Dairy farms with 60 to 200 cows can't find people to milk twice a day, and they want it done round the clock with nobody there. I'd like us to make an automatic milking station: one cow walks in, gets some feed, has her teats cleaned, is milked by machine from start to finish, and walks out. Plan on 1,000 a year. Aim for a factory cost of 35,000 euros, bought parts included.

It goes into existing barns, so it has to fit a bay 3.9 m long with its gates shut, under a 2.5 m ceiling, and weigh no more than 1.3 t so a telehandler can bring it in. Cows weigh up to 800 kg, differ by 300 mm in length, and carry their teats 300 to 650 mm above the surface they stand on. They kick, and they'll shove a shut gate with 1 kN anywhere on it. Whatever puts the cups on must handle 3 kg at the cup, which covers the cup and the drag of its hoses. Everything gets dung, hosing, and hot washes with alkali and acid. A whole milking, up to 20 l, must wait inside until we know the milk is good; bad milk goes out separately.

The farm gives us 25 mm milk tube with ISO 2852 clamp ferrules, vacuum in 50 mm pipe, water at G3/4, air at 7 bar in 8 mm tube, and three-phase 400 V, of which we may draw 5.5 kW. If someone hits stop, they must be able to push the machinery off the cow by hand and let her out.

# The design

**What the cow does to the machine**

The brief gives four load cases. The floor carries 8 kN, and I let half of it land on one spot. A shut gate takes 1 kN at its farthest corner. The cup-handling tool carries 3 kg. And the cow kicks whatever reaches under her, so that machinery has to give way instead of breaking.

**Fitting the bay**

The deck is 2,760 long and the cabinets take up 1,826. In line they would need 4,586, which is too long for 3,900. So the cabinets stand beside the cow's head and shoulder, on three outriggers from the near sill. Overall length is then about 3,470.

The oil tank and its motor are 566 high together. On top of the 2,185 frame they would reach 2,751, above the ceiling. I put them on a shelf at 1,704 between two posts, so the motor ends at 2,270. The cow still has about 1,600 over the mat.

**A floor for 800 kg**

Sills are 80 x 80 x 3 stainless box, 775 apart inside. Joists of 40 x 40 x 3 lie between them. With 4 kN at mid-span, 4,000 x 775 / 4 = 775 N m over 4.7 cm³ gives about 166 MPa, against a yield of about 210. A 4 mm deck with rubber mats covers the front, and an 8 mm slotted grate lies under her tail.

**One cup at a time, from above**

An arm that carried all four cups would lift 12 kg and stay under the cow throughout. I let the arm fetch single cups from a magazine at the stall's side. Each cup then hangs on its own hoses, and the arm can leave.

The arm hangs from the overhead frame and the stall's upper beam, because a floor-mounted one would stand in dung and among hooves. It enters between a kerb at 105 and a side rail at 845.

For the drive I compare geared motors with oil cylinders. A 730 N kick at the elbow, 1.5 m below the shoulder, puts about 1,100 N m through a gearbox's teeth. A cylinder passes the same kick to a valve that opens. Three plain cylinders also suit the price better than a bought washdown robot.

**Torque at each axis**

I estimate the forearm with its tool at 15.5 kg, and everything below the shoulder, cup included, at 48 kg. For a safe bound I put all the mass at the far end.

- Elbow: 18.5 kg at 1.02 m needs 185 N m. The 25/16 cylinder pulls 290 mm² x 5.4 MPa = 1,565 N. Its shortest lever, at the top of travel, is 0.136 m, which gives 212 N m. Four cups would need 275.
- Reach: 48 kg at the elbow, 45 degrees out, needs 470 N m. The 32 bore pushes 804 mm² x 2.9 MPa = 2,330 N on 0.29 m, or 679 N m.
- Swing: at 30 degrees, 48 kg needs 353 N m. The 40/20 cylinder gives about 5,470 N on at least 0.167 m, or 915 N m.
- Tilt: the cups hang mouth down, so the gripper turns them over. 3 kg at 113 mm is 3.3 N m, and the air vane gives 10.

Peak swing torque of 1,100 N m puts 62 MPa of torsion in the 45 mm shaft ahead of its keyway. It also loads the two 6207 bearings at the reach joint, 103 apart, with 10.7 kN each. If the 730 N kick lands on the cup, about 1.1 m to the side, it adds 803 N m square to that, which makes about 13.2 kN. The arm's weight and the reach cylinder can add another 1.4 kN to each. That is close to the static rating of about 15 kN, so the joint is to be tested with such a kick. The upper arm is a 140 x 2 tube with rings welded in behind the cylinder lugs.

**Hoses that come home**

Each cup needs 1.5 m of hose. A direct pull needs a 1,500 stroke, and the column has 974 between its shelves. A roller in a loop of hose halves the stroke to 750, so four rodless air cylinders fit upright. A fifth lies in the low cabinet for the preparation cup, which cleans the teats.

**Gates and manger**

At 7 bar a 63 bore air cylinder pulls 1,960 N on a 0.338 m lever. That is 663 N m, and the cow can make 1,520. Holding her by air alone takes a 100 bore. I keep the 63 and add a rod lock of 3.2 kN, which brings the total to 1,745 N m. The lock is applied by air, so it lets go when the air is cut.

The manger rides on the exit gate with 350 of travel, so a short cow is also pushed back to where the arm works.

**Milk and wash**

The receiver is 330 across and about 297 deep at its wall, which is 25 l to the rim, so 20 l can wait in it. A block-and-bleed valve then sends the milk to the tank line or the waste line. For washing, the cups are let down onto jetters, and hot water runs through the whole milk line.

**Materials and processes at 1,000 a year**

The price decides most of this. Nearly all the structure is sawn tube or laser-cut, folded sheet, which needs no tooling of its own. The stall and cabinets are mainly 304 stainless because dung and acid reach them. The overhead frame stays above that, so it is powder-coated mild steel. The milk-wetted steel that we make ourselves is 316.

Folded channels of 2 to 3 mm serve as beams and rails and keep the mass down. Vessels are spun, pins and hubs turned, and the gripper milled from aluminium. Only small covers, key mats, liners and other rubber or plastic cup parts get moulds. Cylinders, pumps, valves, meters, camera, screen and bearings are bought.

**Cables, assembly and service**

The cables to the arm, the column and the gates run from the end cabinet through an overhead duct. The forearm's lines loop over the shoulder, go down inside the upper arm, and hang in loops under the elbow so that it can turn.

The stall is welded first. The cabinets are fitted out and bolted on, then the column with the magazine, then the overhead frame. The arm is built on the bench and hung from its carrier. The gates follow, and the doors and covers come last. Doors and a lid open onto the pumps, meters and vessels.

**Check against the brief**

- Length 3.9 m: met, about 3.47 m with gates shut.
- Height 2.5 m: met, 2.27 m.
- Mass 1.3 t: estimated at 1.0 to 1.15 t, to be weighed.
- 800 kg cow: joists met at about 166 MPa; the whole deck is to be load-tested.
- 1 kN on a gate: air and lock together hold 1,745 N m against 1,520, but that needs the full 7 bar; gate frames and hinges are to be worked out, then tested: alone, the 48 x 3 top rail would see 1 kN x (1.52 - 0.34) m / 4.5 cm³ = 262 MPa and need a thicker wall.
- 3 kg at the cup: the drives meet it at both ends of travel; the arm's structure is to be tested.
- Teats at 300 to 650 mm: the forearm needs about 10 degrees either way, which the elbow has. The cup leans by as much, because no axis levels it. Attachment is to be tested on cows.
- 300 mm difference in length: met, 350.
- Kicks: open. At 14.6 of 15 kN the reach joint may need a wider hub; forearm and wrist are still to be calculated.
- Dung, hosing, alkali and acid: not shown. Alkali attacks aluminium, so the gripper must become 316 or get a coating proven in the wash.
- 60 to 200 cows: twice a day leaves one station 12 minutes per milking for 60, but 3.6 for 200, which is less than milking alone usually takes. The cycle is to be timed, and the buyer asked about more stations.
- 20 l held: met, 25 l to the rim.
- Farm connections: met, with 25 mm clamp ferrules, a 50 mm vacuum stub, G3/4 water, 8 mm air and a 400 V switch.
- 5.5 kW: pumps, heater and 24 V supply add up to 5.33 kW of ratings. With motor losses, all of them at full load together could pass 5.5. The oil pump idles between charges, but I don't count on that: the computer switches the heater off whenever both pumps run. The most that can then coincide is 3 + 1.1 + 0.48 = 4.58 kW of ratings, which leaves 0.92 for losses. The wash water may take longer to heat, and the draw is to be measured.
- Stop: gates unlock, and the arm rests on valves set at 1.3 times its weight. The push needed by hand is to be tested; in mid-swing it could reach 1.3 x 353 x 0.2 / 0.167 / 1.5 = 366 N at the elbow, and if that is too much, the cylinders need a hand-operated release. With no brakes, those valves alone hold the arm up. On the valve block they would let a burst hose drop it, so they sit on the cylinders' own ports. For anyone working under the arm, a prop of folded sheet is kept on the stall's upper beam by two M6 bolts, because on a hook its weight would hang 23 mm in front of the beam and could tip it off. It is stood on the floor while the upper arm hangs at rest, and takes the forearm's tube at a height of 470, 0.4 m from the elbow, where it bears at most 185 / 0.4 = 463 N.
- 35,000 euros: not costed; bought parts must be quoted and our own priced before release. Tool-free sheet work, the coated frame and plain cylinders serve it.

design.py (build123d, millimetres) builds the pieces and their assembly, and ends with product, the parts list, where each made piece names the folder of its shop programs. Its other words: bodies: what moves as one, the first standing still; joins: how the copies of a body hold; joints: a tree, each at 0 in the pose drawn; loops: pins that close a linkage; cables: drawn only; order: each copy with the way it comes from, and how far; show: about six seconds of the product at work; stands: false if it is held, hung or bolted down; mounted: what a wall, door or bench holds; carries: the load of its use; yearly: how many are made in a year; spec: the ratings, loads, sizes and flows of such a product; drives: what moves each axis; tools: tool points with their payload. Part 1 of 8:

FILE: design.py
"""Automatic milking station: a stall, an overhead frame, and a hydraulic arm that serves the cow with cups from a magazine.

x runs across the stall toward the gates, y from the cow's head to her tail, z up from the underside of the deck.
Walls and plates that exist once are drawn in the frame of their module (stall, cabinet, column, upper arm, forearm, gate).
"""
import math
from collections import namedtuple
from functools import cache

from build123d import *

Ram = namedtuple("Ram", "outside bore rod barrel_l rod_l")  # a cylinder's sizes
Float = namedtuple("Float", "ball tube length window lift")  # a float valve's sizes

# Screws
CLEAR = {3: 3.4, 4: 4.5, 5: 5.5, 6: 6.6, 8: 9, 10: 11, 12: 13.5}  # ISO 273, medium
PITCH = {3: 0.5, 4: 0.7, 5: 0.8, 6: 1, 8: 1.25, 10: 1.5, 12: 1.75}
HEXAGON = {5: (8, 3.5, 4.7), 6: (10, 4, 5.2), 8: (13, 5.3, 6.8), 10: (16, 6.4, 8.4), 12: (18, 7.5, 10.8)}  # across flats, bolt head, nut
CAP_HEAD = {3: (5.5, 2.5), 4: (7, 3), 5: (8.5, 4), 6: (10, 5), 8: (13, 6), 10: (16, 8)}  # diameter, key
BUTTON_HEAD = {4: (7.6, 2.2, 2.5), 5: (9.5, 2.75, 3), 6: (10.5, 3.3, 4)}  # diameter, height, key
PENNY_T = 1.6  # washer ISO 7093
RIVET_NUT_D, RIVET_NUT_L = {5: 7, 6: 9}, {5: 9, 6: 11}  # set flush in thin walls
WASHER_M6, WASHER_M12 = (6.4, 12, 1.6), (13, 24, 2.5)  # ISO 7089
SOCKET_WAY = {6: 16, 8: 20, 10: 24}  # holes that let a socket reach a bolt

# One pin, one lug and one clip serve all cylinder eyes and gate hinges
PIN_D, PIN_PLAY, PIN_HOLE, EYE_W, EYE_R = 16, 0.03, 16, 21, 21  # rod ends ISO 12240-4, 16; the forks are reamed H7 after welding
LUG_T, LUG_H, LUG_BASE, FORK_GAP = 8, 40, 60, 22
FORK_HALF = FORK_GAP / 2 + LUG_T
CLIP_GROOVE, CLIP_T = 12, 1.3  # DIN 6799

# Stall
BOX, BOX_WALL = 80, 3  # sills and posts
NEAR_X, FAR_X = 585, 1440  # their centre lines
STALL_FACE = NEAR_X - BOX / 2
SILL_START, DECK_START, DECK_END = 210, 680, 3440  # front ends
CROSS_YS = (720, 1300, 1870, 2600, 3400)
FRONT_POST_Y, MAST_Y, GATE_POST_Y, REAR_POST_Y = 720, 1870, 2345, 3350
TOP, FASCIA = 2185, 305
RING_Z, CAP_T, CAP_PITCH = TOP - FASCIA, 10, 120
POST_TOP = RING_Z - CAP_T
FRONT_BAY, REAR_BAY = MAST_Y - FRONT_POST_Y - BOX, REAR_POST_Y - MAST_Y - BOX
BEAM_Z, BEAM_H, BEAM_T, BEAM_LIP = 1530, 270, 3, 20  # the lips turn the cut edges away from the cow
RAIL_Z, RAIL_H, RAIL_T, RAIL_W, RAIL_LIP = 845, 290, 2, 60, 14
BAR_Z, BAR_D = 1345, 30
MAST_FRONT, MAST_FOOT_Z, MAST_W, MAST_T = 400, 800, 70, 3
FAR_RAIL_ZS, FAR_RAIL_D = (200, 380, 755, 1165), 42
COLUMN_POST_Y, COLUMN_POST_W, COLUMN_POST_D = 2230, 120, 50
GRATE_Y, GRATE_T, GRATE_SLOTS, DECK_T, MAT_T = 2600, 8, 12, 4, 10
JOIST, JOIST_YS = 40, (915, 1105, 1490, 1680, 2050, 2235, 2420, 2800, 3020, 3220)  # a hoof may stand anywhere between them
PEG_D, PEG_L = 12, 20
DECK_X0, DECK_X1 = NEAR_X + BOX / 2 + 2, FAR_X - BOX / 2 - 2
OUTRIGGER_YS, OUTRIGGER_L, BOSS_XS, BOSS_H = (250, 690, 1500), 370, (230, 450), 32  # the middle one lies under the partition
BEARER_W, BEARER_T = 66, 3
TANK_SHELF_Z, TANK_SHELF_T, TANK_X, TANK_W, TANK_H = 1704, 4, 1435, 370, 146  # 1600 of headroom over the mat
HOPPER_X, HOPPER_Y, HOPPER_L, HOPPER_W, HOPPER_T = 870, 800, 360, 210, 1.5
FEED_PIPE_D, FEED_PIPE_TILT = 76, 40
CHUTE_X, CHUTE_D, CHUTE_WALL, CHUTE_OFFSET, CHUTE_L = 860, 91, 3, 130, 560  # a soft hose that hangs beside the cow's head
AUGER_D, AUGER_L, AUGER_PITCH = 84, 220, 70

# Overhead frame: its corners in plan
CABINET_SKEW = 6.5  # the cabinets' front against the stall's axis
END_W, BLUE_RETURN, TALL_Y = 945, 67, 690
RING_T, RING_FLANGE, END_FLANGE, RING_LIP = 2.5, 70, 40, 30
CORNER_END, CORNER_FAR, CORNER_FAR_REAR, CORNER_REAR = (END_W, 0), (1590, 1830), (1310, 3460), (280, 3460)
BEND_Y = 2400
CORNER_BEND = (-BEND_Y * math.tan(math.radians(CABINET_SKEW)), BEND_Y)
CORNER_NOSE, CORNER_KNEE = (CORNER_BEND[0], 2985), (200, CORNER_FAR[1])
SHELF_Z, SHELF_T = 2069, 8  # the shelves that bear the arm's carrier
DUCT_X, DUCT_W, DUCT_Z = 620, 120, 1930  # the cable duct over the stall
COOLER_S, COOLER_PLATE_L, COOLER_PLATE_H = 520, 610, 260
ACCUMULATOR_XY, ACCUMULATOR_D, PUMP_XY, MOTOR_D = (925, 3295), 165, (1390, 2000), 165

# Cabinets: u goes in from their front, v along it
WALL, PANEL_T, WALL_X, TRAY_Z, TRAY_T = 1.5, 2, 540, 118, 3
LOW_V, LOW_CORNER = 1581, (160, 1826)
CORNER_POST_W, CORNER_POST_D, STRIP_ZS, STRIP_H = 100, 50, (815, 1683), 336
DOOR_D, DOOR_Z, BLUE_DOOR_W, BLUE_DOOR_TOP = 25, 122, 680, TOP - 7
LOW_DOOR_W, LOW_DOOR_H, LOW_DOOR_V = 408, 803, 730
PIVOT_IN, MULLION_U, MULLION_W, MULLION_VS, CATCH_Z = 13, 32, 130, (690, 1155), 860
TOP_RAIL_Z, TRAY_LEDGE = 929, 5  # the tray stands proud of the doors
PLINTH_HOLES = ((455, 80), (490, 68))
WELD_NUT_H, WELD_NUT_HOLE = 6.5, 10.5  # DIN 929 M8, for the pivots
LID_EDGE_Z, LID_NOSE_Z, LID_TOP, LID_RIDGE_U, LID_R = 945, 1015, 1170, 367, 12
LID_AXIS, LID_HINGE_YS, HINGE_RAIL_Z, HINGE_FOOT_T = (528, 1159), (900, 1600), 1135, 5
BOX_D, EDGE_STRIP, LOCK_AT = 200, 38, (715, 1793)  # the electrical cabinet
COVER_D, COVER_LIFT, BOX_SEAL_W, BOX_SEAL_T, BOX_FRAME_Y, BOX_FRAME_W = 38, 8, 15, 12, 46, 22  # the cover's rim squeezes the hollow seal by a third, with 210 N in all
LOCK_BAR, LOCK_L = 25, BOX_FRAME_Y + PANEL_T  # square tubes behind the frame and in the cover take the lock's pull
FERRULES = ((115, 87, 25), (204, 121, 60), (258, 100, 40))  # x, y, height over the top plate
VACUUM_XY, WATER_XY = (495, 92), (425, 110)
DRAIN_XYS = ((440, 790), (300, 400), (478, 330))
FLOOR_LANES = (790, 590, 340)
G34_D, G34_PITCH = 26.441, 1.814  # ISO 228 G3/4
WAY_D, ROOF_WAY_D, FAIRLEAD_D = 60, 45, 80  # holes for cables and hoses
ROOF_LANES, WALL_LANES = (6, 13), (8, 17)  # cables in a sealed entry, and their radius
AIR_XYS = [(350 + 32 * k, 535 - 27 * k) for k in range(4)] + [(494, 290), (494, 240), (25, 170), (115, 383)]

# Milk and wash vessels
BIG_R, BIG_DEPTH, SMALL_R, SMALL_DEPTH, VESSEL_RIM = 140, 280, 65, 140, 27
RECEIVER_X, RECEIVER_R, RECEIVER_DEPTH, RECEIVER_SLOPE, RECEIVER_LID_T = 300, 165, 320, 8, 5  # a whole milking waits in it until it is checked; its coned floor bears the vacuum and drains
GASKET_T, VESSEL_LID_T, NIPPLE_D, NIPPLE_L, PROBE_WAY_D = 2, 4, 16, 45, 20
WIDE_D, HEATER_D = 25, 40  # the milk and wash mains are 25 tube with 30 hose; nipples of 16 take 20 hose
MAIN_D, MAIN_L, STUB_D, STUB_L, STUB_DEPTH = 32, 60, 50, 135, 95  # the vacuum main is 32 tube with 40 hose: an open cup's 330 l/min lose 0.7 kPa in it
FLOAT_DROP, TRAP_FLOAT, FOREMILK_FLOAT = 18, Float(45, MAIN_D, 90, 22, 45.6), Float(36, NIPPLE_D, 80, 18, 39.6)
SPRAY_PORT_R, SPRAY_BALL_D, SPRAY_BALL_DROP, INLET_BEND_R = 42, 28, 52, 24
VACUUM_VALVE_AXIS, SPRAY_VALVE_AXIS, PUMP_AXIS = 113, 60, 80  # over their feet
MILK_SHELF_Z, WASH_SHELF_Z = 640, 900
METER_YS, METER_Z, SHUT_OFF_Z = (1370, 1480, 1590, 1700), 930, 790  # each quarter's line falls from its meter to the receiver
METER_INLET, VALVE_OUTLET = (0, 68, 66), (0, -38, 70)
VALVES, VALVE_PITCH, ISLAND_L, HUB_PORTS, HUB_PITCH = 32, 10.5, 380, 8, 24

# Electrics
BOX_X = (WALL_X + END_W) / 2
DIN_RAIL_ZS, DIN_RAIL_L, SWITCH_Z, KNOB_D = (500, 720, 950, 1130), 310, 1250, 38  # mains, starters, controls, distribution
BOARD_L, BOARD_W, BOARD_T, BOARD_ZS, STANDOFF_L = 160, 100, 1.6, (1270, 1400, 1530, 1660), 8
PLUG_PITCH, SUPPLY_PLUG, BUS_PLUG, OUT_PLUGS, IN_PLUGS = 3.81, (-52, -38), (-32, -38), ((-35, 38), (35, 38)), ((-5, -38), (45, -38))
BOARD_HOLES = [(u * (BOARD_L / 2 - 5), v * (BOARD_W / 2 - 5)) for u in (-1, 1) for v in (-1, 1)]

# Screen and magazine column: w runs to the right along its front, d into it
COLUMN_XY, COLUMN_TURN = (18, 2042), -45
COLUMN_W, COLUMN_D, HOOD_Z, HOOD_T, CHEEK_T = 400, 280, 880, 2, 3
APRON_KNEE_Z, APRON_FOOT, SLOT_Z, SLOT_W = 650, (100, 170), 832, 354
BEZEL_W, BEZEL_H, BEZEL_Z, BEZEL_T, SCREEN_W, SCREEN_H, SCREEN_Z, SCREEN_D = 320, 410, 1035, 5, 252, 203, 1172, 45
BUTTON_Z, BUTTON_PITCH, BUTTON_D = 1390, 36, 22  # IEC 60947-5-1, 22.5 holes
HOSE_WS = [-137 + 78 * k for k in range(4)]
COMB_T, COMB_WAY_L, COMB_WAY_H = 3, 44, 22
MID_SHELF_Z, SEAT_Z, SEAT_T, DRIP_Z, DRIP_D = 903, 690, 25, 243, 120
SEAT_X, SEAT_Y, SEAT_PITCH = 185, 2380, 75  # the cups hang in a row along the forearm, so that it passes them all
SEAT_XS = [SEAT_X + SEAT_PITCH * k for k in range(4)]
ROLLER_D, ROLLER_W, ROLLER_DEPTH, ROLLER_TOP, RETRACT = 150, 30, 175, 1795, 750
HANG_Z, GUIDE_Z, GUIDE_D, GUIDE_ROOT, GUIDE_LUG_H = 740, 850, 96, 76, 50  # two rollers lead each pair of hoses from its seat into the column
PREP_ROLLER_D, PREP_ROLLER_ROOT, PREP_ROLLER_W, PREP_GUIDE_AT, PREP_STUD_L, PREP_WAY_Z, PREP_RETRACTOR_X = 132, 104, 43, (21, 140), 95, 660, 60
SEAT_DEPTH, CUP_DROP, JETTER_INLET_X, JETTER_JET_D, PREP_JET_D = 103.2, 200, 352, 3, 1.5  # the cups are let down from their seats onto the wash jetters
PAID_OUT = (500, 0, 0, 0)
SHIELD_D, SHIELD_TOP, SHIELD_W, SHIELD_T, SHIELD_R, FLAP_T, WIRE_WS = 75, 520, 300, 4, 80, 4, (-40, 95)
PREP_X, PREP_DROP, PREP_HEAD_D = 535, 65, 65  # the preparation cup hangs nearest the cow, so that its hoses pass no teat cup on their way to her
PREP_SEAT_D, PREP_SEAT_T, PREP_CONE, PREP_LEDGE_T, PREP_SCREW_R, PREP_LUG_Y, SEAT_SLEEVE_D = 100, 20, 10, 5, 43, -31, 8
JETTER_PIPE_L = PREP_X - SEAT_X + 45
GUARD_D, GUARD_W, GUARD_ZS, GUARD_TUBE = 70, -313, (465, 1775), 22
GUARD_BAR_W, GUARD_BAR_D, GUARD_STAY_Z = -250, 18, 745

# Cups: z runs toward the mouth from the middle of the side block
SHELL_D, SHELL_L, SHELL_TOP, BASE_Z, HEAD_D, HEAD_ZS, MOUTH_D = 45, 140, 55, -95, 58, (25, 72), 22
GRIP_BLOCK = (12, 20, 45)
LINER_END, LINER_EYE_Z, CHAMBER_D, MILK_NIPPLE_D, MILK_NIPPLE_BORE, BLEED_D = -108, -98, 51, 13, 10, 0.8
NIPPLE_HEAD_D, NIPPLE_HEAD_Z, BARB_ZS, BARB_DEPTH = 19, -83, (-119, -125), 0.6
HOSE_END_D, HOSE_END_ZS, CRIMP_W = 22, (-146, -115), 11
PULSE_D, PULSE_L, PULSE_R, PULSE_PORT_Z, TAIL_Z = 7, 48, SHELL_D / 2 + GRIP_BLOCK[0] / 2, -10, -132
PREP_D, PREP_L, PREP_BASE_ZS, BAND_W, PREP_INLET_R = 50, 130, (-105, -50), 14, 20

# Keypad on the side rail
KEYPAD_Y, KEYPAD_W, KEYPAD_H, KEYPAD_D = 3130, 420, 280, 40
KEY_GROUPS, KEY_PITCH, KEY, KEY_MAT_T = (-62, 85), 31, 24, 1.5
KEYPAD_BACK_T, KEYPAD_SEAL_T, KEYPAD_SQUEEZE = 2, 3, 0.6
KEY_BOARD_L, KEY_BOARD_W, KEY_BOARD_U = 240, 90, 12
KEY_PLUG = (22.5, -28)  # the middle of its ten poles
RAIL_DUCT_YS, RAIL_DUCT_W, RAIL_DUCT_D, RAIL_DUCT_FLANGE, RAIL_STUD_YS = (2200, 3010), 70, 45, 22, (2330, 2880)  # covers its cables inside the rail
KEY_BOARD_HOLES = [(u * (KEY_BOARD_L / 2 - 5), v * (KEY_BOARD_W / 2 - 5)) for u in (-1, 0, 1) for v in (-1, 1)]
SPONGE_Y, SPONGE_DROP, SPONGE_REACH, SPONGE_D = 3190, 95, 130, 100
JET_D, JET_R, JET_Y, STAY_D, STAY_L = 12, 24, 3370, 22, 20
JET_YZS = [(2500, 55), (JET_Y, 55), (JET_Y, 828), (2870, 828), (2765, 933), (2815, 983), (2875, 923)]  # the pipe of the jet that rinses the camera
BRANCH_D, BRANCH_R, BRANCH_YZS = 8, 16, [(JET_Y - 4.4, 650), (3270, 650), (3270, 700), (3345, 700), (3345, 750), (3290, 750)]  # its branch rinses the sponge

# Arm. Swing and reach axes cross at the shoulder
SHOULDER_XYZ, LEAN = (-16, 2650, 2000), 7.8
SWING_RANGE, REACH_RANGE, ELBOW_RANGE, TILT_RANGE = (-30, 30), (-15, 45), (-37, 43), (0, 180)
Joint = namedtuple("Joint", "bore outside width inner hub_d hub_l gap collar seal")  # bearing sizes, hub, half the room between the cheeks, the pin's shoulder and sleeve, and the room for a lip seal
REACH_JOINT, ELBOW_JOINT = Joint(35, 72, 17, 46, 90, 120, 70, 42, 0), Joint(25, 52, 15, 33.6, 64, 250, 135, 32, 8)  # 6207 and 6205
PLATE_T, WASHER_T, SCALE_W, HEAD_T = 8, 5, 8, 9
LIP_SEAL_W, SLEEVE_PROUD, PIN_STUB_D, CENTRING_T, BORE_PLAY = 7, 1, 20, 3, 0.04
SHAFT_D, SHAFT_END, BEARING_XS, BEARING_H, BEARING_PITCH, BEARING_FOOT = 45, 513, (126, 436), 54, 146, 20  # pillow blocks UCP209
PILLOW_RING_D, PILLOW_RING_L, PILLOW_RING_S, SHAFT_PLAY, SHOULDER_D, SHAFT_SLEEVE_L = 57, 49, 19, 0.02, 50, 31  # the rings slide onto an h7 shaft, and set screws lock them
CARRIER_W, CARRIER_H, CARRIER_NODE, CARRIER_ARM_L, SLEEVE_D, PORTAL_X, PORTAL_T = 80, 40, 276, 480, 15, 550, 5
CRANK_X, CRANK_R, CRANK_ANGLE, CRANK_HUB_D, CRANK_HUB_L, KEY_W, KEY_H, KEY_L = 281, 200, 22, 75, 110, 14, 9, 100  # key DIN 6885 A
KEYSEAT, KEYWAY_TO = 5.5, 26.3
SEAT_FIT, GLUE_GAP = 0.01, 0.15  # on the diameter: bearing seats are tight, sensor rings and the preparation cup are bonded
SWING_BASE_Y, SWING_SCALE_X = 3230, CRANK_X - CRANK_HUB_L / 2 - SHAFT_SLEEVE_L - SCALE_W / 2
ANCHOR_X, ANCHOR_GAP, ANCHOR_BACK, ANCHOR_SLEEVE_L = 656, 33, 12, 50
ARM_D, ARM_WALL, ARM_TOP, ARM_FOOT, HOSE_OUTLET_ZS = 140, 2, -118, -1405, (-650, -1000)
HOSE_OUTLET_D, RIB_ZS, RIB_W, RIB_T = 26, (-503, -617), 18, 6  # rings in the tube, under the ends of the cylinders' lugs
REACH_EYE, ELBOW_BASE_EYE, ELBOW_XZ = (125, -540), (105, -600), (90, -1500)
HOUSING_HALF, HOUSING_FRONT, HOUSING_FLAT, HOUSING_BOTTOM, COVER_T, FLOOR_T, LOOP_WAY_D = 145, -92, 60, -1542, 2, 4, 18
HOSE_SLEEVE_L = 48
YOKE_BACK, YOKE_HALF, YOKE_T, YOKE_R = 57, 105, 5, 42
FORE_D, FORE_WALL, STUB_END, FORE_END, LEVER_X = 45, 4, 107, 560, 215
CLAMP_L, CLAMP_W, CLAMP_H, CLAMP_GAP = 80, 76, 29, 1
SPIGOT_L, SPIGOT_PLAY, SPIGOT_BORE, CROSS_PIN_D, CROSS_PIN_L, CROSS_PIN_U = 135, 0.2, 18, 8, 55, 20
CONDUIT_Y, CONDUIT_D, CONDUIT_L = -72, 50, 270
SHROUD_X, SHROUD_HS, SHROUD_T = 610, (43, 35), 3
GUARD_X, GUARD_HALF, GUARD_HIGH, GUARD_T = 777, 60, 38, 3
ROOT_T, ROOT_HOLE, TOOL_WAY_YS, TOOL_WAY_H = 8, 42, (-46, -29), 60  # the plate behind the guard's back wall, and the cables' way through both
WRIST_XY, WRIST_TURN, WRIST_T, VANE_D, VANE_L, CUP_X = (885, -25), -45, 6, 74, 75, 1020
JOURNAL_D, JOURNAL_FLANGE_D, JOURNAL_FLANGE_T, VANE_PITCH, WRIST_BUSH_D, WRIST_BUSH_L, WRIST_BUSH_FLANGE = 30, 68, 5, 40, 34, 24, 2
GRIPPER_ROOT, GRIPPER_NOSE, GRIPPER_HALF = 15, 53, 22.5  # along the wrist's axis, and across it
PANE_T = 4
MAGNET_L, JAW_HALF, JAW_REACH, SLOT_R, LEDGE_T = 25, 18, 8, 9, 2
CAMERA_XY, CAMERA_H, CAMERA_WALL = (813, 6), 61, 3
PROP_W, PROP_D, PROP_L, PROP_T = 130, 80, 485, 3  # stands under the forearm while someone works there
SWING_RAM, REACH_RAM, ELBOW_RAM = Ram(52, 40, 20, 310, 388), Ram(48, 32, 18, 530, 583), Ram(50, 25, 16, 440, 658)

# Gates and manger
GATE_SWING, ENTRY_TURN, HINGE_ZS, HINGE_EYE_T = 70, 11, (620, 1620), 15
STILE, STILE_Z, STILE_L, STILE_OFFSET = 50, 470, 1300, 75
GATE_RAIL_D, GATE_RAIL_ZS, GATE_BEND_R, GATE_BEND, UPRIGHT_D = 48, (515, 1728), 80, 100, 42
UPRIGHT_Y, RUNG_D, RUNG_ZS, RUNG_SEAT = 445, 25, [722 + 192 * k for k in range(5)], 15
WING_Y, WING_XS, ENTRY_RAIL_D, ENTRY_ZS = 3350, (720, 2080), 34, [550 + 205 * k for k in range(5)]
GATE_LEVER, GATE_RAM, GATE_LOCK_L = 340, Ram(70, 63, 20, 407, 803), 90
RAM_CAP = 42  # from a barrel's eye to the floor of its bore; a shut gate's piston stands there
GATE_PAD_T, GATE_BRACE_Y, GATE_BRACE_T, BAR_WALL = 8, 1070, 8, 3
MANGER_TRAVEL, MANGER_Y, MANGER_W, MANGER_T, MANGER_END_T, SLIDE_L, SLIDE_D, CARRIER_PLATE_T = 350, 735, 540, 2, 4, 680, 60, 6
MANGER_SECTION = [(-235, 280), (-235, -120), (-135, -200), (145, -200), (245, -60), (245, 110)]
SADDLE_W, SADDLE_D, SADDLE_T, SADDLE_L = 138, 55, 5, 460
GATE_CONDUIT_R, GATE_CONDUIT_TOP, CONDUIT_STAY_Y = 75, 1790, 1370


# Modelling helpers

UP, DOWN, EAST, WEST, NORTH, SOUTH = (0, 0, 1), (0, 0, -1), (1, 0, 0), (-1, 0, 0), (0, 1, 0), (0, -1, 0)
HOME = Location()
FLIP = Rot(180, 0, 0)
ALONG, OVER = Rot(-90, 0, 0), Rot(0, 90, 0)  # lay a piece's z along y, or along x
BASE = (Align.CENTER, Align.CENTER, Align.MIN)
HANG = (Align.CENTER, Align.CENTER, Align.MAX)
Fold = namedtuple("Fold", "height angle mitres lip", defaults=(90, (0, 0), 0))


def sin(a):
    return math.sin(math.radians(a))


def cos(a):
    return math.cos(math.radians(a))


def tan(a):
    return math.tan(math.radians(a))


def heading(a, b):
    return math.degrees(math.atan2(b[1] - a[1], b[0] - a[0]))


def plan(z):
    """A level sketch plane: x, y."""
    return Plane.XY.offset(z)


def side(x):
    """A sketch plane along the stall: y, z. Its normal is +x."""
    return Plane.YZ.offset(x)


def across(y):
    """A sketch plane across the stall: x, z. Its normal is -y."""
    return Plane.XZ.offset(-y)


def rect(u0, v0, u1, v1):
    return [(u0, v0), (u1, v0), (u1, v1), (u0, v1)]


def mirrored(half):
    """A whole outline from its half at u > 0."""
    return half + [(-p[0], *p[1:]) for p in reversed(half)]


def spots(normal, points, frame=HOME):
    """Places whose z looks along normal: a screw's head stands on that side."""
    return [frame * Plane(p, x_dir=EAST if normal in (UP, DOWN) else Vector(UP).cross(Vector(normal)), z_dir=normal).location for p in points]


def beyond(places, depth):
    """Places on the far side of a stack, looking away from it: for nuts."""
    return [at * Pos(0, 0, -depth) * FLIP for at in places]


def under(screws, depth):
    """Places so far down the screws' shanks."""
    return [at * Pos(0, 0, -depth) for at in screws]


def behind(units, pitch, wall):
    """The two screws that hold each unit from behind its wall."""
    return [at * Pos(u, 0, -wall) * FLIP for at in units for u in (-pitch / 2, pitch / 2)]


def point(frame, *p):
    return (frame * Pos(*p)).position


def way(frame, direction):
    return point(frame, *direction) - frame.position


def outline(plane, corners):
    """A sketch through corners (u, v) or (u, v, radius)."""
    with BuildSketch(plane) as sketch:
        flat = [c[:2] for c in corners]
        clockwise = sum(a[0] * b[1] - b[0] * a[1] for a, b in zip(flat, flat[1:] + flat[:1])) < 0
        Polygon(*(flat[::-1] if clockwise else flat), align=None)
        for c in corners:
            if len(c) > 2 and c[2]:
                fillet(sketch.vertices().sort_by_distance((c[0], c[1], 0))[0], c[2])
    return sketch.sketch


def plate(plane, corners, thickness, mode=Mode.ADD):
    extrude(outline(plane, corners), thickness, dir=plane.z_dir, mode=mode)


def window(plane, corners, depth):
    plate(plane, corners, depth, Mode.SUBTRACT)


def rounded(corners, radius):
    return [(*c[:2], radius) for c in corners]


def turned(profile):
    """A profile of (radius, z) or (radius, z, fillet), revolved about z."""
    revolve(outline(Plane.XZ, profile), Axis.Z)


def holes(places, d, depth=14, frame=HOME):
    """Holes that go down from places; frame is where the piece stands among them."""
    with Locations(*[frame.inverse() * at * Pos(0, 0, 0.01) for at in places]):
        Cylinder(d / 2, depth + 0.01, align=HANG, mode=Mode.SUBTRACT)


def posts(places, d, height):
    with Locations(*places):
        Cylinder(d / 2, height, align=BASE)


def block(x0, y0, z0, x1, y1, z1, radius=0):
    plate(plan(z0), rounded(rect(x0, y0, x1, y1), radius), z1 - z0)


def pipe(d, wall, length):
    """Round tube along z."""
    with BuildSketch() as ring:
        Circle(d / 2)
        Circle(d / 2 - wall, mode=Mode.SUBTRACT)
    extrude(ring.sketch, length)


def box_tube(w, h, wall, length):
    """Hollow section along z, with the corners of EN 10219."""
    with BuildSketch() as ring:
        RectangleRounded(w, h, 2 * wall)
        RectangleRounded(w - 2 * wall, h - 2 * wall, wall, mode=Mode.SUBTRACT)
    extrude(ring.sketch, length)


def bent(path, radius, d, wall=0):
    """Rod or tube along a path of points, bent at each corner."""
    with BuildLine() as centre:
        FilletPolyline(*path, radius=radius)
    with BuildSketch(Plane(path[0], z_dir=Vector(path[1]) - Vector(path[0]))) as ring:
        Circle(d / 2)
        if wall:
            Circle(d / 2 - wall, mode=Mode.SUBTRACT)
    sweep(ring.sketch, centre.line)


def setback(t, angle, radius=None):
    """From the sharp outer corner to the start of a bend."""
    return ((radius or t) + t) * tan(angle / 2)


def bend(plane, a, b, t, angle, radius=None):
    """A bend on the edge a to b of a sheet that lies left of it, toward the plane's normal. Returns the plane of the leg: u from b to a, v outward."""
    start, end = plane.from_local_coords(a), plane.from_local_coords(b)
    along = (end - start).normalized()
    hinge = Axis(start + plane.z_dir * ((radius or t) + t), -along)
    revolve(Face(Wire.make_polygon([start, end, end + plane.z_dir * t, start + plane.z_dir * t])), hinge, angle)
    return Plane(hinge.position + (end - hinge.position).rotate(hinge, angle), x_dir=-along, z_dir=plane.z_dir.rotate(hinge, angle))


def flange(plane, a, b, t, fold):
    """A bend with its leg; mitres are the slopes of the leg's ends at a and at b, lip is a second fold on the leg."""
    leg, length, root = bend(plane, a, b, t, fold.angle), math.dist(a, b), setback(t, fold.angle)
    reach = fold.height - root - (2 * t if fold.lip else 0)
    at_a, at_b = fold.mitres
    tip = [(length - at_a * reach, reach), (at_b * reach, reach)]
    if fold.lip:
        knee = reach - 4 * t
        tip = [(length - at_a * knee, knee), (length - at_a * reach - 4 * t, reach), (at_b * reach + 4 * t, reach), (at_b * knee, knee)]
        flange(leg, tip[1], tip[2], t, Fold(fold.lip))
    plate(leg, [(0, 0), (length, 0), *tip], t)


def panel(plane, corners, t, folds):
    """Sheet with flanges. corners give its outer sizes, folds the edges that are bent; sheet and flanges lie toward the normal, or against it if t is negative."""
    count = len(corners)
    folds = {k: f if isinstance(f, Fold) else Fold(f) for k, f in folds.items()}
    if t < 0:
        plane, corners, t = Plane(plane.origin, plane.x_dir, -plane.z_dir), [(u, -v) for u, v in corners], -t
    corners = [Vector(c) for c in corners]
    left = math.copysign(1, sum(corners[k - 1].cross(corners[k]).Z for k in range(count)))
    edges = []
    for k in range(count):
        along = (corners[(k + 1) % count] - corners[k]).normalized()
        inset = setback(t, folds[k].angle) if k in folds else 0
        edges.append((corners[k] + Vector(-along.Y, along.X) * left * inset, along))
    flat = [tuple(p + u * ((q - p).cross(v).Z / u.cross(v).Z))[:2] for (p, u), (q, v) in zip(edges[-1:] + edges, edges)]
    plate(plane, flat, t)
    for k, fold in folds.items():
        along = edges[k][1]
        reliefs = [t * (n % count in folds and abs(along.dot(edges[n % count][1])) > 0.01) for n in (k - 1, k + 1)]
        a, b = (tuple(Vector(p) + along * s)[:2] for p, s in ((flat[k], reliefs[0]), (flat[(k + 1) % count], -reliefs[1])))
        flange(plane, *((a, b) if left > 0 else (b, a)), t, fold if left > 0 else fold._replace(mitres=fold.mitres[::-1]))


def folded(plane, path, t, width, radius=None):
    """A strip with parallel bends: path is its right-hand face in section, extruded along the plane's normal."""
    path, radius = [Vector(p) for p in path], radius or t
    runs = [(b - a).normalized() for a, b in zip(path, path[1:])]
    normals = [Vector(-u.Y, u.X) for u in runs]
    right, left = [(path[0].X, path[0].Y)], [tuple(path[0] + normals[0] * t)[:2]]
    for p, u, v, m, n in zip(path[1:], runs, runs[1:], normals, normals[1:]):
        turns_left = u.cross(v).Z > 0
        right.append((p.X, p.Y, radius + t * turns_left))
        left.append((*tuple(p + (m + n) * (t / (1 + m.dot(n))))[:2], radius + t * (not turns_left)))
    plate(plane, right + [(path[-1].X, path[-1].Y), tuple(path[-1] + normals[-1] * t)[:2]] + left[::-1], width)


def eye(centre, pin, toward):
    """The frame of a pinned joint: y along the pin, z toward."""
    return Plane(centre, x_dir=Vector(pin).cross(Vector(toward)), z_dir=toward).location


def lugs(*eyes):
    return [at * Pos(0, s * (FORK_GAP + LUG_T) / 2, 0) for at in eyes for s in (-1, 1)]


def pins(*eyes, half=FORK_HALF):
    return [at * Pos(0, half, 0) * ALONG for at in eyes]


def clips(*eyes, half=FORK_HALF):
    return [at * Pos(0, 0, -2 * half - 0.325 - CLIP_T) for at in pins(*eyes, half=half)]


def between(base, end, pin):
    """Places of a cylinder's barrel and rod, from the frames of its two eyes."""
    axis = (end.position - base.position).normalized()
    return [eye(at.position, pin, axis) for at in (base, end)]


# Standard parts

def hexagon(flats, z0, z1, mode=Mode.ADD):
    with BuildSketch(plan(z0)) as sketch:
        RegularPolygon(flats / 2, 6, major_radius=False)
    extrude(sketch.sketch, z1 - z0, mode=mode)


def shank(d, length):
    turned([(0, 0), (d / 2, 0), (d / 2, 0.5 - length), (d / 2 - 0.5, -length), (0, -length)])


@cache
def make_bolt(d, length):
    with BuildPart() as p:
        shank(d, length)
        hexagon(HEXAGON[d][0], 0, HEXAGON[d][1])
    return p.part


@cache
def make_cap_screw(d, length):
    with BuildPart() as p:
        shank(d, length)
        posts([HOME], CAP_HEAD[d][0], d)
        hexagon(CAP_HEAD[d][1], d / 2, d, Mode.SUBTRACT)
    return p.part


@cache
def make_button_screw(d, length):
    head, high, key = BUTTON_HEAD[d]
    with BuildPart() as p:
        shank(d, length)
        turned([(0, 0), (head / 2, 0), (head / 2, 0.2 * high), (0.39 * head, 0.7 * high), (0.26 * head, high), (0, high)])
        hexagon(key, 0.4 * high, high, Mode.SUBTRACT)
    return p.part


@cache
def make_nut(d):
    with BuildPart() as p:
        hexagon(HEXAGON[d][0], 0, HEXAGON[d][2])
        Hole(d / 2)
    return p.part


@cache
def make_ring(bore, outside, width):
    with BuildPart() as p:
        pipe(outside, (outside - bore) / 2, width)
    return p.part


@cache
def make_grommet(hole):
    """Its sleeve is squeezed into the hole, up to the collar."""
    r = hole / 2
    with BuildPart() as p:
        turned([(r - 2, 2.5, 1), (r + 4, 2.5, 1), (r + 4, 0), (r + 0.4, 0), (r + 0.4, -5), (r - 0.5, -7), (r - 2, -7)])
    return p.part


def make_rivet_nut(d):
    r, length = RIVET_NUT_D[d] / 2, RIVET_NUT_L[d]
    with BuildPart() as p:
        turned([(d / 2, 0), (r, 0), (r, 0.5 - length), (r - 0.5, -length), (d / 2, -length)])
    return p.part


@cache
def make_thin_nut(d, flats, height):
    with BuildPart() as p:
        hexagon(flats, 0, height)
        Hole(d / 2)
    return p.part


def make_box_plug(size, wall):
    """Its ribbed spigot is drawn plain"""
    inner = size - 2 * wall + 0.04
    with BuildPart() as p:
        block(-size / 2, -size / 2, 0, size / 2, size / 2, 4, 2 * wall)
        fillet(p.edges().group_by(Axis.Z)[-1], 2)
        block(-inner / 2, -inner / 2, -14, inner / 2, inner / 2, 0, wall)
        window(plan(-14), rect(3 - inner / 2, 3 - inner / 2, inner / 2 - 3, inner / 2 - 3), 14)
    return p.part


@cache
def make_clip():
    with BuildPart() as p:
        pipe(23, (23 - CLIP_GROOVE) / 2, CLIP_T)
        window(plan(0), [(0, -5), (4, -5), (12, -8), (12, 8), (4, 5), (0, 5)], CLIP_T)
    return p.part


def tapped_back(pitch, d=6, depth=12):
    """Two tapped holes in the back of a bought unit."""
    holes(behind([HOME], pitch, 0), d, depth)


def barrel(size, width=EYE_W):
    """A cylinder's barrel along z from its eye: cap, tube, gland and two ports."""
    outside, bore, rod, length, _ = size
    turned([(0, 12), (10, 12), (10, 28), (outside / 2 - 3, 28), (outside / 2, 31), (outside / 2, length - 13), (outside / 2 - 3, length - 10), (rod / 2 + 5, length - 10),
            (rod / 2 + 5, length), (rod / 2 + 0.05, length), (rod / 2 + 0.05, length - 25), (bore / 2, length - 25), (bore / 2, RAM_CAP), (0, RAM_CAP)])
    rod_eye(width)
    posts(spots(NORTH, [(0, outside / 2 - 3, z) for z in (50, length - 35)]), 14, 11)


def piston_rod(size):
    """Eye, lock nut, rod and piston, along -z."""
    _, bore, rod, _, length = size
    turned([(0, -12), (10, -12), (10, -38), (rod / 2, -38), (rod / 2, 20 - length), (bore / 2 - 0.05, 20 - length), (bore / 2 - 0.05, -length), (0, -length)])
    hexagon(rod + 5, -46, -38)
    rod_eye()


def rod_eye(width=EYE_W):
    face = spots(NORTH, [(0, width / 2, 0)])
    posts(beyond(face, 0), 2 * EYE_R, width)
    holes(face, PIN_D, width)


# Stall
POSTS = [Pos(x, y, BOX) for x, y in ((NEAR_X, FRONT_POST_Y), (NEAR_X, MAST_Y), (NEAR_X, REAR_POST_Y), (FAR_X, MAST_Y), (FAR_X, GATE_POST_Y))]
POST_CAPS = [Pos(NEAR_X, REAR_POST_Y, POST_TOP) * Rot(0, 0, 90), Pos(FAR_X, MAST_Y, POST_TOP), Pos(FAR_X, GATE_POST_Y, POST_TOP) * Rot(0, 0, 90)]
FRONT_BEAM, REAR_BEAM = (Pos(STALL_FACE, y + BOX / 2, BEAM_Z) for y in (FRONT_POST_Y, MAST_Y))
FRONT_RAIL, REAR_RAIL = (Pos(STALL_FACE, y + BOX / 2, RAIL_Z) for y in (FRONT_POST_Y, MAST_Y))
COLUMN_POST = Pos(STALL_FACE - COLUMN_POST_D / 2, COLUMN_POST_Y, 0)
BOSSES = [Pos(x, y, BOX) for y in OUTRIGGER_YS[::2] for x in BOSS_XS]
BEARERS = [Pos(STALL_FACE - OUTRIGGER_L, y, BOX) for y in OUTRIGGER_YS]
ANCHORS = [Pos(NEAR_X + BOX / 2, y, 0) for y in (400, 3120)] + [Pos(FAR_X + BOX / 2, y, 0) for y in (1000, 3120)]
MAT_L = (GRATE_Y - DECK_START) / 2 - 2
MATS = [Pos(DECK_X0, DECK_START + k * (MAT_L + 2), BOX + DECK_T) for k in (0, 1)]
MAT_WASHERS = [at * Pos(x, y, MAT_T) for at in MATS for x in (40, DECK_X1 - DECK_X0 - 40) for y in (110, MAT_L - 110)]
MAT_SCREWS, MAT_SLEEVES, DECK_NUTS = under(MAT_WASHERS, -PENNY_T), beyond(MAT_WASHERS, 0), under(MAT_WASHERS, MAT_T)
GRATE_PEGS = [Pos(x, y, BOX - PEG_L) for x in (DECK_X0 + PEG_D / 2 + 4, DECK_X1 - PEG_D / 2 - 4) for y in (CROSS_YS[3] + BOX / 2 + PEG_D / 2 + 2, CROSS_YS[4] - BOX / 2 - PEG_D / 2 - 2)]
SILL_PLUGS = (spots(SOUTH, [(NEAR_X, SILL_START, BOX / 2), (FAR_X, DECK_START, BOX / 2)]) + spots(NORTH, [(x, DECK_END, BOX / 2) for x in (NEAR_X, FAR_X)])
              + spots(WEST, [(STALL_FACE - OUTRIGGER_L, y, BOX / 2) for y in OUTRIGGER_YS]))
HOPPER = Pos(HOPPER_X, HOPPER_Y, RING_Z)
FEED_PIPE = Pos(HOPPER_X - 120, HOPPER_Y + HOPPER_W / 2 - HOPPER_T - FEED_PIPE_D / 2, TOP) * Rot(0, 180 - FEED_PIPE_TILT, 0)
DISPENSER = Pos(CHUTE_X, HOPPER_Y, POST_TOP) * FLIP
DISPENSER_SCREWS = behind([DISPENSER], 130, CAP_T)
AUGER_AT = spots(NORTH, [(0, 55, 70)])[0]
CHUTE = DISPENSER * Pos(0, -CHUTE_OFFSET, 150)
TAG_READER = spots(EAST, [(STALL_FACE + BEAM_T, 1200, BEAM_Z + BEAM_H / 2)])[0]
TAG_SCREWS = behind([TAG_READER], 240, BEAM_T)

# Overhead frame: each channel runs from one corner to the next, with its flanges to the left
FRONT_END = (-(TALL_Y + 5) * tan(CABINET_SKEW), TALL_Y + 5)
RING = [CORNER_KNEE, CORNER_FAR, CORNER_FAR_REAR, CORNER_REAR, CORNER_NOSE, CORNER_BEND]
RUNS = {**{name: (RING[k], RING[(k + 1) % 6]) for k, name in enumerate(("cross", "far rear", "rear", "chamfer", "nose", "diagonal"))},
        "front": (CORNER_BEND, FRONT_END), "cabinet": ((BLUE_RETURN, 0), (WALL_X, 0)), "end": ((WALL_X, 0), CORNER_END), "far front": (CORNER_END, CORNER_FAR)}
CHANNEL = {name: Pos(*a, TOP) * Rot(0, 0, heading(a, b)) for name, (a, b) in RUNS.items()}
FLANGE_Z = RING_Z + RING_T
CAP_BOLTS = [at * Pos(s * CAP_PITCH / 2, 0, CAP_T + RING_T) for at in POST_CAPS for s in (1, -1)]
REAR_BOLT, CROSS_BOLTS, FAR_BOLTS = CAP_BOLTS[:1], CAP_BOLTS[2:4], CAP_BOLTS[4:5]
MAST_BOLTS = spots(UP, [(x, MAST_Y, FLANGE_Z) for x in (MAST_FRONT + 50, NEAR_X + CAP_PITCH / 2)])
BRIDGE_BOLT = spots(UP, [(820, 27, FLANGE_Z - TOP)], CHANNEL["far front"])
RING_BOLTS = REAR_BOLT + CROSS_BOLTS + FAR_BOLTS + MAST_BOLTS + BRIDGE_BOLT
COLUMN_BOLTS = spots(UP, [(s, 42, FLANGE_Z - TOP) for s in (330, 600)], CHANNEL["diagonal"])
CLEAT_BOLT = spots(UP, [(math.dist(*RUNS["front"]) - 35, 27, FLANGE_Z - TOP)], CHANNEL["front"])
END_NUTS = spots(UP, [(x, 25, FLANGE_Z) for x in (760, 880)])
COOLER_PLATE = CHANNEL["far rear"] * Pos(COOLER_S, RING_FLANGE, -8)
COOLER_PLATE_SCREWS = spots(NORTH, [(s, 2, -11) for s in (40, COOLER_PLATE_L / 2, COOLER_PLATE_L - 40)], COOLER_PLATE)
COOLER = spots(NORTH, [(220, 2, -130)], COOLER_PLATE)[0]
COOLER_SCREWS = behind([COOLER], 220, 2)
CORNER_PLATE = Pos(CORNER_FAR[0] - 98, CORNER_FAR[1], RING_Z + FASCIA / 2)
CORNER_SCREWS = spots(SOUTH, [(u, -2, v) for u in (-25, 25) for v in (-130, 130)], CORNER_PLATE)
COOLER_PLATE_NUTS, CORNER_NUTS = under(COOLER_PLATE_SCREWS, 2), under(CORNER_SCREWS, 2)
CLIP_SCREWS = {"rear": spots(NORTH, [(s, RING_FLANGE, -19) for s in (155, 485)], CHANNEL["rear"]), "far rear": spots(NORTH, [(s, RING_FLANGE, -19) for s in (1240, 1455)], CHANNEL["far rear"]),
               "cross": spots(SOUTH, [(153, 0, z) for z in (-46, -61)], CHANNEL["cross"]), "diagonal": spots(UP, [(520, 50, 0)], CHANNEL["diagonal"])}  # cables are tied to them
ALL_CLIP_SCREWS = [at for screws in CLIP_SCREWS.values() for at in screws]
BOTTLE_FOOT = Pos(*ACCUMULATOR_XY, FLANGE_Z)
BOTTLE_BOLTS = spots(UP, [(u, 125, 4) for u in (-50, 50)], BOTTLE_FOOT)
ACCUMULATOR = BOTTLE_FOOT * Pos(0, 0, 4)
ACCUMULATOR_SCREWS = behind([ACCUMULATOR], 70, 4)
OIL_TANK = Pos(TANK_X, (MAST_Y + GATE_POST_Y) / 2, TANK_SHELF_Z) * Rot(0, 0, 90)
TANK_SCREWS = behind([OIL_TANK], 300, TANK_SHELF_T)
PUMP_MOTOR = Pos(*PUMP_XY, TANK_SHELF_Z + TANK_H)
MOTOR_SCREWS = [PUMP_MOTOR * Pos(u, v, 12) for u, v in ((-68, -68), (-68, 68), (68, -68), (68, 68))]
FILLER, RETURN_FILTER, PRESSURE_BLOCK = (Pos(u, v, TANK_H) for u, v in ((120, 150), (100, 60), (35, 150)))
VALVE_BLOCK = Pos(354, 3282, SHELF_Z) * Rot(0, 0, 20)
VALVE_SCREWS = behind([VALVE_BLOCK], 130, SHELF_T)

# Cabinets
FRONT = Rot(0, 0, CABINET_SKEW)
INSIDE_X = WALL_X - WALL
CORNER_POST = Pos(WALL_X - CORNER_POST_W / 2, CORNER_POST_D / 2, TRAY_Z)
STRIPS = spots(SOUTH, [(CORNER_POST.position.X, 0, z) for z in STRIP_ZS])
STRIP_SCREWS = [at * Pos(u, v, 2) for at in STRIPS for u in (-32, 32) for v in (22 - STRIP_H / 2, STRIP_H / 2 - 22)] + spots(SOUTH, [(CORNER_POST.position.X, 0, 1330)])
TRAY_BOLTS = [at * Pos(0, 0, BOSS_H + BEARER_T + TRAY_T) for at in BOSSES]
BLUE_DOOR = FRONT * Pos(0, 0, DOOR_Z)
LOW_DOORS = [FRONT * Pos(0, LOW_DOOR_V, DOOR_Z), FRONT * Pos(0, LOW_V, DOOR_Z + LOW_DOOR_H) * FLIP]
DOOR_AXES = [point(FRONT, PIVOT_IN, v, 0) for v in (PIVOT_IN + 3, LOW_DOOR_V + PIVOT_IN, LOW_V - PIVOT_IN)]
DOOR_TOPS = (BLUE_DOOR_TOP, DOOR_Z + LOW_DOOR_H, DOOR_Z + LOW_DOOR_H)
DOOR_BUSHES = [[Pos(p.X, p.Y, DOOR_Z) * FLIP, Pos(p.X, p.Y, z)] for p, z in zip(DOOR_AXES, DOOR_TOPS)]
BOTTOM_PIVOTS = [Pos(p.X, p.Y, TRAY_Z - TRAY_T) * FLIP for p in DOOR_AXES]
TOP_PIVOTS = [Pos(p.X, p.Y, z) for p, z in zip(DOOR_AXES, (TOP, TOP_RAIL_Z + TRAY_T, TOP_RAIL_Z + TRAY_T))]
PIVOT_NUTS = BOTTOM_PIVOTS + TOP_PIVOTS
PIVOT_SCREWS = under(PIVOT_NUTS, -WELD_NUT_H)
MULLIONS = [FRONT * Pos(MULLION_U, v, TRAY_Z) for v in MULLION_VS]
CATCHES = [at * spots(WEST, [(0, s * 47, CATCH_Z - TRAY_Z)])[0] for at, s in ((MULLIONS[0], -1), (MULLIONS[1], -1), (MULLIONS[1], 1))]
LID_HINGES = [Pos(LID_AXIS[0], y, LID_AXIS[1]) for y in LID_HINGE_YS]
HINGE_RAIL = Pos(INSIDE_X - 20, TALL_Y + WALL, HINGE_RAIL_Z - 12.5) * ALONG
LID_SCREWS = [Pos(HINGE_RAIL.position.X + u, y + v, HINGE_RAIL_Z + HINGE_FOOT_T) for y in LID_HINGE_YS for u in (-10, 10) for v in (-54, 54)]
LID_NUTS = under(LID_SCREWS, HINGE_FOOT_T)
LEG_START, LEG_END = point(FRONT, MULLION_U + 3, LOW_V + 13, 0), Vector(LOW_CORNER[0] + 2, LOW_CORNER[1] - 7)
LOW_LEG = Pos(LEG_START) * Rot(0, 0, heading(tuple(LEG_START), tuple(LEG_END)))
LEG_WAY, TRAY_WAYS = spots(NORTH, [(198, 0, PREP_WAY_Z)], LOW_LEG)[0], [Pos(x, y, TRAY_Z) for x, y in DRAIN_XYS]
JETTER_PIPE_Z = DRIP_Z - TRAY_T - WIDE_D / 2
SIDE_WAY = spots(NORTH, [(JETTER_INLET_X, LEG_END.Y, JETTER_PIPE_Z)])[0]
COVER_LOCK = spots(SOUTH, [(LOCK_AT[0], 0, LOCK_AT[1])])[0]
COVER_OUTLINE = (WALL_X + 2, TRAY_Z + TRAY_T, END_W - EDGE_STRIP - 2, RING_Z - TRAY_T - COVER_LIFT)

COVER_PEGS = [Pos(x, 20, TRAY_Z + TRAY_T + COVER_LIFT - 2) for x in (600, 850)]
STRIP_NUTS = under(STRIP_SCREWS[:-1], 2) + STRIP_SCREWS[-1:]
AIR_FITTINGS, WATER_VALVE, VACUUM_END = [Pos(x, y, TOP) for x, y in AIR_XYS], Pos(*WATER_XY, TOP), Pos(*VACUUM_XY, TOP - STUB_DEPTH)
VACUUM_MAIN, VACUUM_NIPPLES = VACUUM_END * FLIP, spots(EAST, [(22, 0, z) for z in (25, 60)], VACUUM_END * Rot(0, 0, 192))  # receiver; foremilk vessel, pulsator
CLEAT_NUT, ROOF_STUDS, LOCK_NUT = under(CLEAT_BOLT, RING_T), under(END_NUTS, RING_T + TRAY_T), under([COVER_LOCK], LOCK_L)
LOCK_BAR_AT, COVER_RIB_AT = (Pos(x, y + LOCK_BAR / 2, LOCK_AT[1]) * OVER for x, y in ((WALL_X, LOCK_L), (COVER_OUTLINE[0] + 6, PANEL_T)))

BIG_VESSELS = [Pos(RECEIVER_X, 890, MILK_SHELF_Z), Pos(345, 495, WASH_SHELF_Z)]  # receiver, wash vessel
SMALL_VESSELS = [Pos(x, 1170, MILK_SHELF_Z) for x in (215, 425)]  # foremilk vessel, sanitary trap
POTS = list(zip(BIG_VESSELS + SMALL_VESSELS, (RECEIVER_R, BIG_R, SMALL_R, SMALL_R), (RECEIVER_DEPTH, BIG_DEPTH, SMALL_DEPTH, SMALL_DEPTH), (RECEIVER_LID_T, *[VESSEL_LID_T] * 3)))  # place, radius, depth, lid
LID_LEVEL = Pos(0, 0, WALL + WASHER_M6[2])  # washers in the gasket's holes stop the lid at four fifths of its thickness
BIG_PORTS, SMALL_PORTS = [Rot(0, 0, 72 * k) * Pos(80, 0, 0) for k in range(5)], [Pos(0, v, 0) for v in (-30, 30)]
RECEIVER_PORTS, WASH_PORTS, FOREMILK_PORTS, TRAP_PORTS = ([at * LID_LEVEL * port for port in ports] for vessels, ports in ((BIG_VESSELS, BIG_PORTS), (SMALL_VESSELS, SMALL_PORTS)) for at in vessels)
FLOAT_VALVES = TRAP_PORTS[1], FOREMILK_PORTS[0] = under([TRAP_PORTS[1], FOREMILK_PORTS[0]], FLOAT_DROP)  # these nipples reach down to the floats' seats
SPRAY_WAY, ACID_WAY = (Rot(0, 0, 252) * Pos(r, 0, 0) for r in (SPRAY_PORT_R, 80))
SPRAY_PORT, ACID_PORT = (at * LID_LEVEL * port for at, port in zip(BIG_VESSELS, (SPRAY_WAY, ACID_WAY)))
OVERFLOW, HEATER_PORT, WASH_RETURN, WASH_WATER, ALKALI_PORT = WASH_PORTS
DOSING_PORTS = [ALKALI_PORT, ACID_PORT]
LID_NIPPLES = [RECEIVER_PORTS[:4] + [SPRAY_PORT], [OVERFLOW, WASH_WATER], FOREMILK_PORTS, []]
HEATER = HEATER_PORT * Pos(0, 0, VESSEL_LID_T)
FLOATS = [at * Pos(0, 0, size.ball / 2 + 2 - size.length) for at, size in zip(FLOAT_VALVES, (TRAP_FLOAT, FOREMILK_FLOAT))]
OUTLETS = [at * Pos(0, 0, WALL - depth) * FLIP for at, _, depth, _ in POTS]


def rim_bolts(radius, frame=HOME, lid_t=VESSEL_LID_T):
    return [frame * LID_LEVEL * Rot(0, 0, 45 + 90 * k) * Pos(radius + VESSEL_RIM - 10, 0, lid_t) for k in range(4)]


def on_wall(*places):
    return spots(WEST, [(INSIDE_X, y, z) for y, z in places])


def in_box(*places):
    return spots(SOUTH, [(BOX_X + u, BOX_D - PANEL_T, z) for u, z in places])


VESSEL_BOLTS = [rim_bolts(r, at, lid_t) for at, r, _, lid_t in POTS]
LID_WASHERS = [beyond(bolts, lid_t) for bolts, (*_, lid_t) in zip(VESSEL_BOLTS, POTS)]
SHELF_NUTS = [under(bolts, lid_t + WASHER_M6[2] + WALL) for bolts, (*_, lid_t) in zip(VESSEL_BOLTS, POTS)]
PROBES, DRAIN_VALVES = [at * LID_LEVEL * Pos(0, 0, lid_t) for at, *_, lid_t in POTS[:2]], under(OUTLETS[2:], -NIPPLE_L)
METERS, SHUT_OFFS = (on_wall(*[(y, z) for y in METER_YS]) for z in (METER_Z, SHUT_OFF_Z))
PULSATOR, PREP_VALVE, VACUUM_VALVE, ANALYSER, VALVE_ISLAND, WATER_BLOCK = on_wall((1530, 600), (1030, 920), (1200, 1010), (430, 1600), (430, 1980), (130, 1700))
DIVERTER, FILTER = on_wall((330, 260), (255, 620))  # the diverter is the low point of its lines; the filter's element comes out upward
BUS_HUBS = on_wall((1530, 440), (500, 1340))
*DOSING_PUMPS, SPRAY_PUMP, SPRAY_VALVE = spots(SOUTH, [(x, TALL_Y, z) for x, z in ((60, 1000), (60, 860), (60, 1140), (45, 520))])  # alkali, acid; teat spray; the receiver's spray ball
MILK_PUMP, WASH_PUMP, WASH_VALVE = (Pos(x, y, TRAY_Z) * Rot(0, 0, 90) for x, y in ((RECEIVER_X, 1200), (130, 500), (130, 320)))
PUMP_FOOT_T, PUMP_FEET = 4, (84, 66, 48)
PUMP_SCREWS = [at * Pos(0, s * v, PUMP_FOOT_T) for at, v in zip((MILK_PUMP, WASH_PUMP, WASH_VALVE), PUMP_FEET) for s in (-1, 1)]
PUMP_NUTS = under(PUMP_SCREWS, PUMP_FOOT_T)
HIGH_WALL_SCREWS, VACUUM_VALVE_SCREWS = behind(METERS + [PREP_VALVE], 40, WALL), behind([VACUUM_VALVE], 40, WALL)
LOW_WALL_SCREWS = behind(SHUT_OFFS + BUS_HUBS[:1], 40, WALL) + behind([PULSATOR], 200, WALL) + HIGH_WALL_SCREWS
TALL_WALL_SCREWS = behind([ANALYSER, VALVE_ISLAND, DIVERTER], 200, WALL) + behind([FILTER, WATER_BLOCK, BUS_HUBS[1]], 40, WALL)
DOSING_SCREWS = behind([*DOSING_PUMPS, SPRAY_PUMP, SPRAY_VALVE], 40, WALL)

MAINS_Z, STARTER_Z, CONTROL_Z, DISTRIBUTION_Z = DIN_RAIL_ZS
DIN_RAILS = in_box(*[(0, z) for z in DIN_RAIL_ZS])
RAIL_SCREWS = [at * Pos(s * (DIN_RAIL_L / 2 - 12), 0, 1) for at in DIN_RAILS for s in (-1, 1)]
RAIL_NUTS = beyond(RAIL_SCREWS, 1 + PANEL_T)
MAINS_TERMINALS, BREAKER, *CONTACTORS = in_box(*[(u, MAINS_Z) for u in (-95, -10, 45, 100)])
*STARTERS, HEATER_CONTACTOR, FEED_RELAY = in_box(*[(u, STARTER_Z) for u in (-110, -50, 10, 90)])  # oil pump, milk pump
SAFE_TERMINALS, BUS_TERMINALS = in_box(*[(u, DISTRIBUTION_Z) for u in (-70, 70)])
EARTH_NUTS = in_box((-130, 390)) + spots(WEST, [(END_W - EDGE_STRIP - 2 - PANEL_T, 14, 300)])  # shell, cover
EARTH_STUDS = under(EARTH_NUTS, PANEL_T)
MAIN_SWITCH = spots(WEST, [(END_W - PANEL_T, BOX_D / 2, SWITCH_Z)])[0]
MAIN_SWITCH_SCREWS = behind([MAIN_SWITCH], 56, PANEL_T)
SUPPLY, SAFETY_RELAY, NETWORK_SWITCH, LOW_TERMINALS = in_box(*[(u, CONTROL_Z) for u in (-112, -52, -10, 85)])
COMPUTER = in_box((10, 260))[0]
COMPUTER_SCREWS = behind([COMPUTER], 200, PANEL_T)
BOARDS = [at * Pos(0, 0, STANDOFF_L - PANEL_T) for at in in_box(*[(0, z) for z in BOARD_ZS])]  # arm, milking, stall, wash
BOARD_STANDOFFS = [at * Pos(u, v, -STANDOFF_L) for at in BOARDS for u, v in BOARD_HOLES]
BOARD_SCREWS = [at * Pos(0, 0, STANDOFF_L + BOARD_T) for at in BOARD_STANDOFFS]
BOX_WAYS = [Pos(x, 120, RING_Z) for x in (720, 780, 840, 900)]
WALL_ENTRIES, WALL_WAYS = on_wall((125, 1250), (125, 1350), (125, 1450)), on_wall((430, 2090), (540, 2090))
PARTITION_WAYS = spots(SOUTH, [(x, TALL_Y, z) for x, z in ((460, 1080), (478, 260), (380, 1080), (130, 198), (320, 1000), (45, 760))])

# Column
COLUMN = Pos(*COLUMN_XY, 0) * Rot(0, 0, COLUMN_TURN)
COLUMN_FRONT, COLUMN_BACK, COLUMN_LEFT, COLUMN_RIGHT = (way(COLUMN, d) for d in (SOUTH, NORTH, WEST, EAST))
INNER_W = COLUMN_W / 2 - CHEEK_T
SCREEN = spots(SOUTH, [(0, SCREEN_D, SCREEN_Z)], COLUMN)[0]
SCREEN_SCREWS = behind([SCREEN], 100, HOOD_T)  # VESA 100
BEZEL_BUTTONS = spots(SOUTH, [(k * BUTTON_PITCH, -BEZEL_T - 1, BUTTON_Z) for k in (1, 0, -1)], COLUMN)
BEZEL_NUTS = beyond(BEZEL_BUTTONS, 1 + BEZEL_T + HOOD_T)
RETRACTOR_L = RING_Z - TRAY_T - MID_SHELF_Z
RETRACTORS = [COLUMN * Pos(w + 41, ROLLER_DEPTH, MID_SHELF_Z) for w in HOSE_WS]
RETRACTOR_ENDS = [Rot(0, 0, 90), Pos(0, 0, RETRACTOR_L) * Rot(0, 0, 90) * FLIP]
RETRACTOR_SCREWS = behind([at * end for at in RETRACTORS for end in RETRACTOR_ENDS], 24, TRAY_T)
CARRIAGES = [at * Pos(0, 0, ROLLER_TOP - MID_SHELF_Z - out) for at, out in zip(RETRACTORS, PAID_OUT)]
ROLLER_PINS = [at * spots(WEST, [(-25, 0, 0)])[0] for at in CARRIAGES]
ROLLERS = [at * Pos(0, 0, 1) for at in ROLLER_PINS]
PREP_RETRACTOR = Pos(PREP_RETRACTOR_X, TALL_Y + WALL, PREP_WAY_Z - PREP_ROLLER_ROOT / 2 - 13) * ALONG  # it lies along the low cabinet, behind the doors
PREP_RETRACTOR_SCREWS = [at for end, wall in zip(RETRACTOR_ENDS, (WALL, TRAY_T)) for at in behind([PREP_RETRACTOR * end], 24, wall)]
PREP_CARRIAGE = PREP_RETRACTOR * Pos(0, 0, ROLLER_TOP - MID_SHELF_Z - RETRACT)
PREP_STUD = COLUMN * Pos(*PREP_GUIDE_AT, SEAT_Z - TRAY_T) * FLIP
JETTER_Z = SEAT_Z - TRAY_T - SEAT_T - SEAT_DEPTH - HEAD_ZS[1] - CUP_DROP
PREP_Z, PREP_BEND = JETTER_Z + PREP_DROP + HEAD_ZS[1], PREP_ROLLER_ROOT / 2 + 10
PREP_SPAN = Vector(PREP_X, SEAT_Y) - point(COLUMN, *PREP_GUIDE_AT, 0)
PREP_TURN = heading((0, 0), tuple(PREP_SPAN)) - math.degrees(math.asin(PREP_BEND / PREP_SPAN.length))
PREP_RUN = Pos(PREP_X, SEAT_Y, PREP_Z - PREP_BASE_ZS[0] - PREP_CONE) * Rot(0, 0, PREP_TURN)  # under the seat; x runs along the hoses, away from the column
PREP_LEDGE_Z = PREP_SEAT_T + PREP_LEDGE_T
PREP_AXLE_Z = PREP_LEDGE_Z + 3 + PREP_ROLLER_D / 2
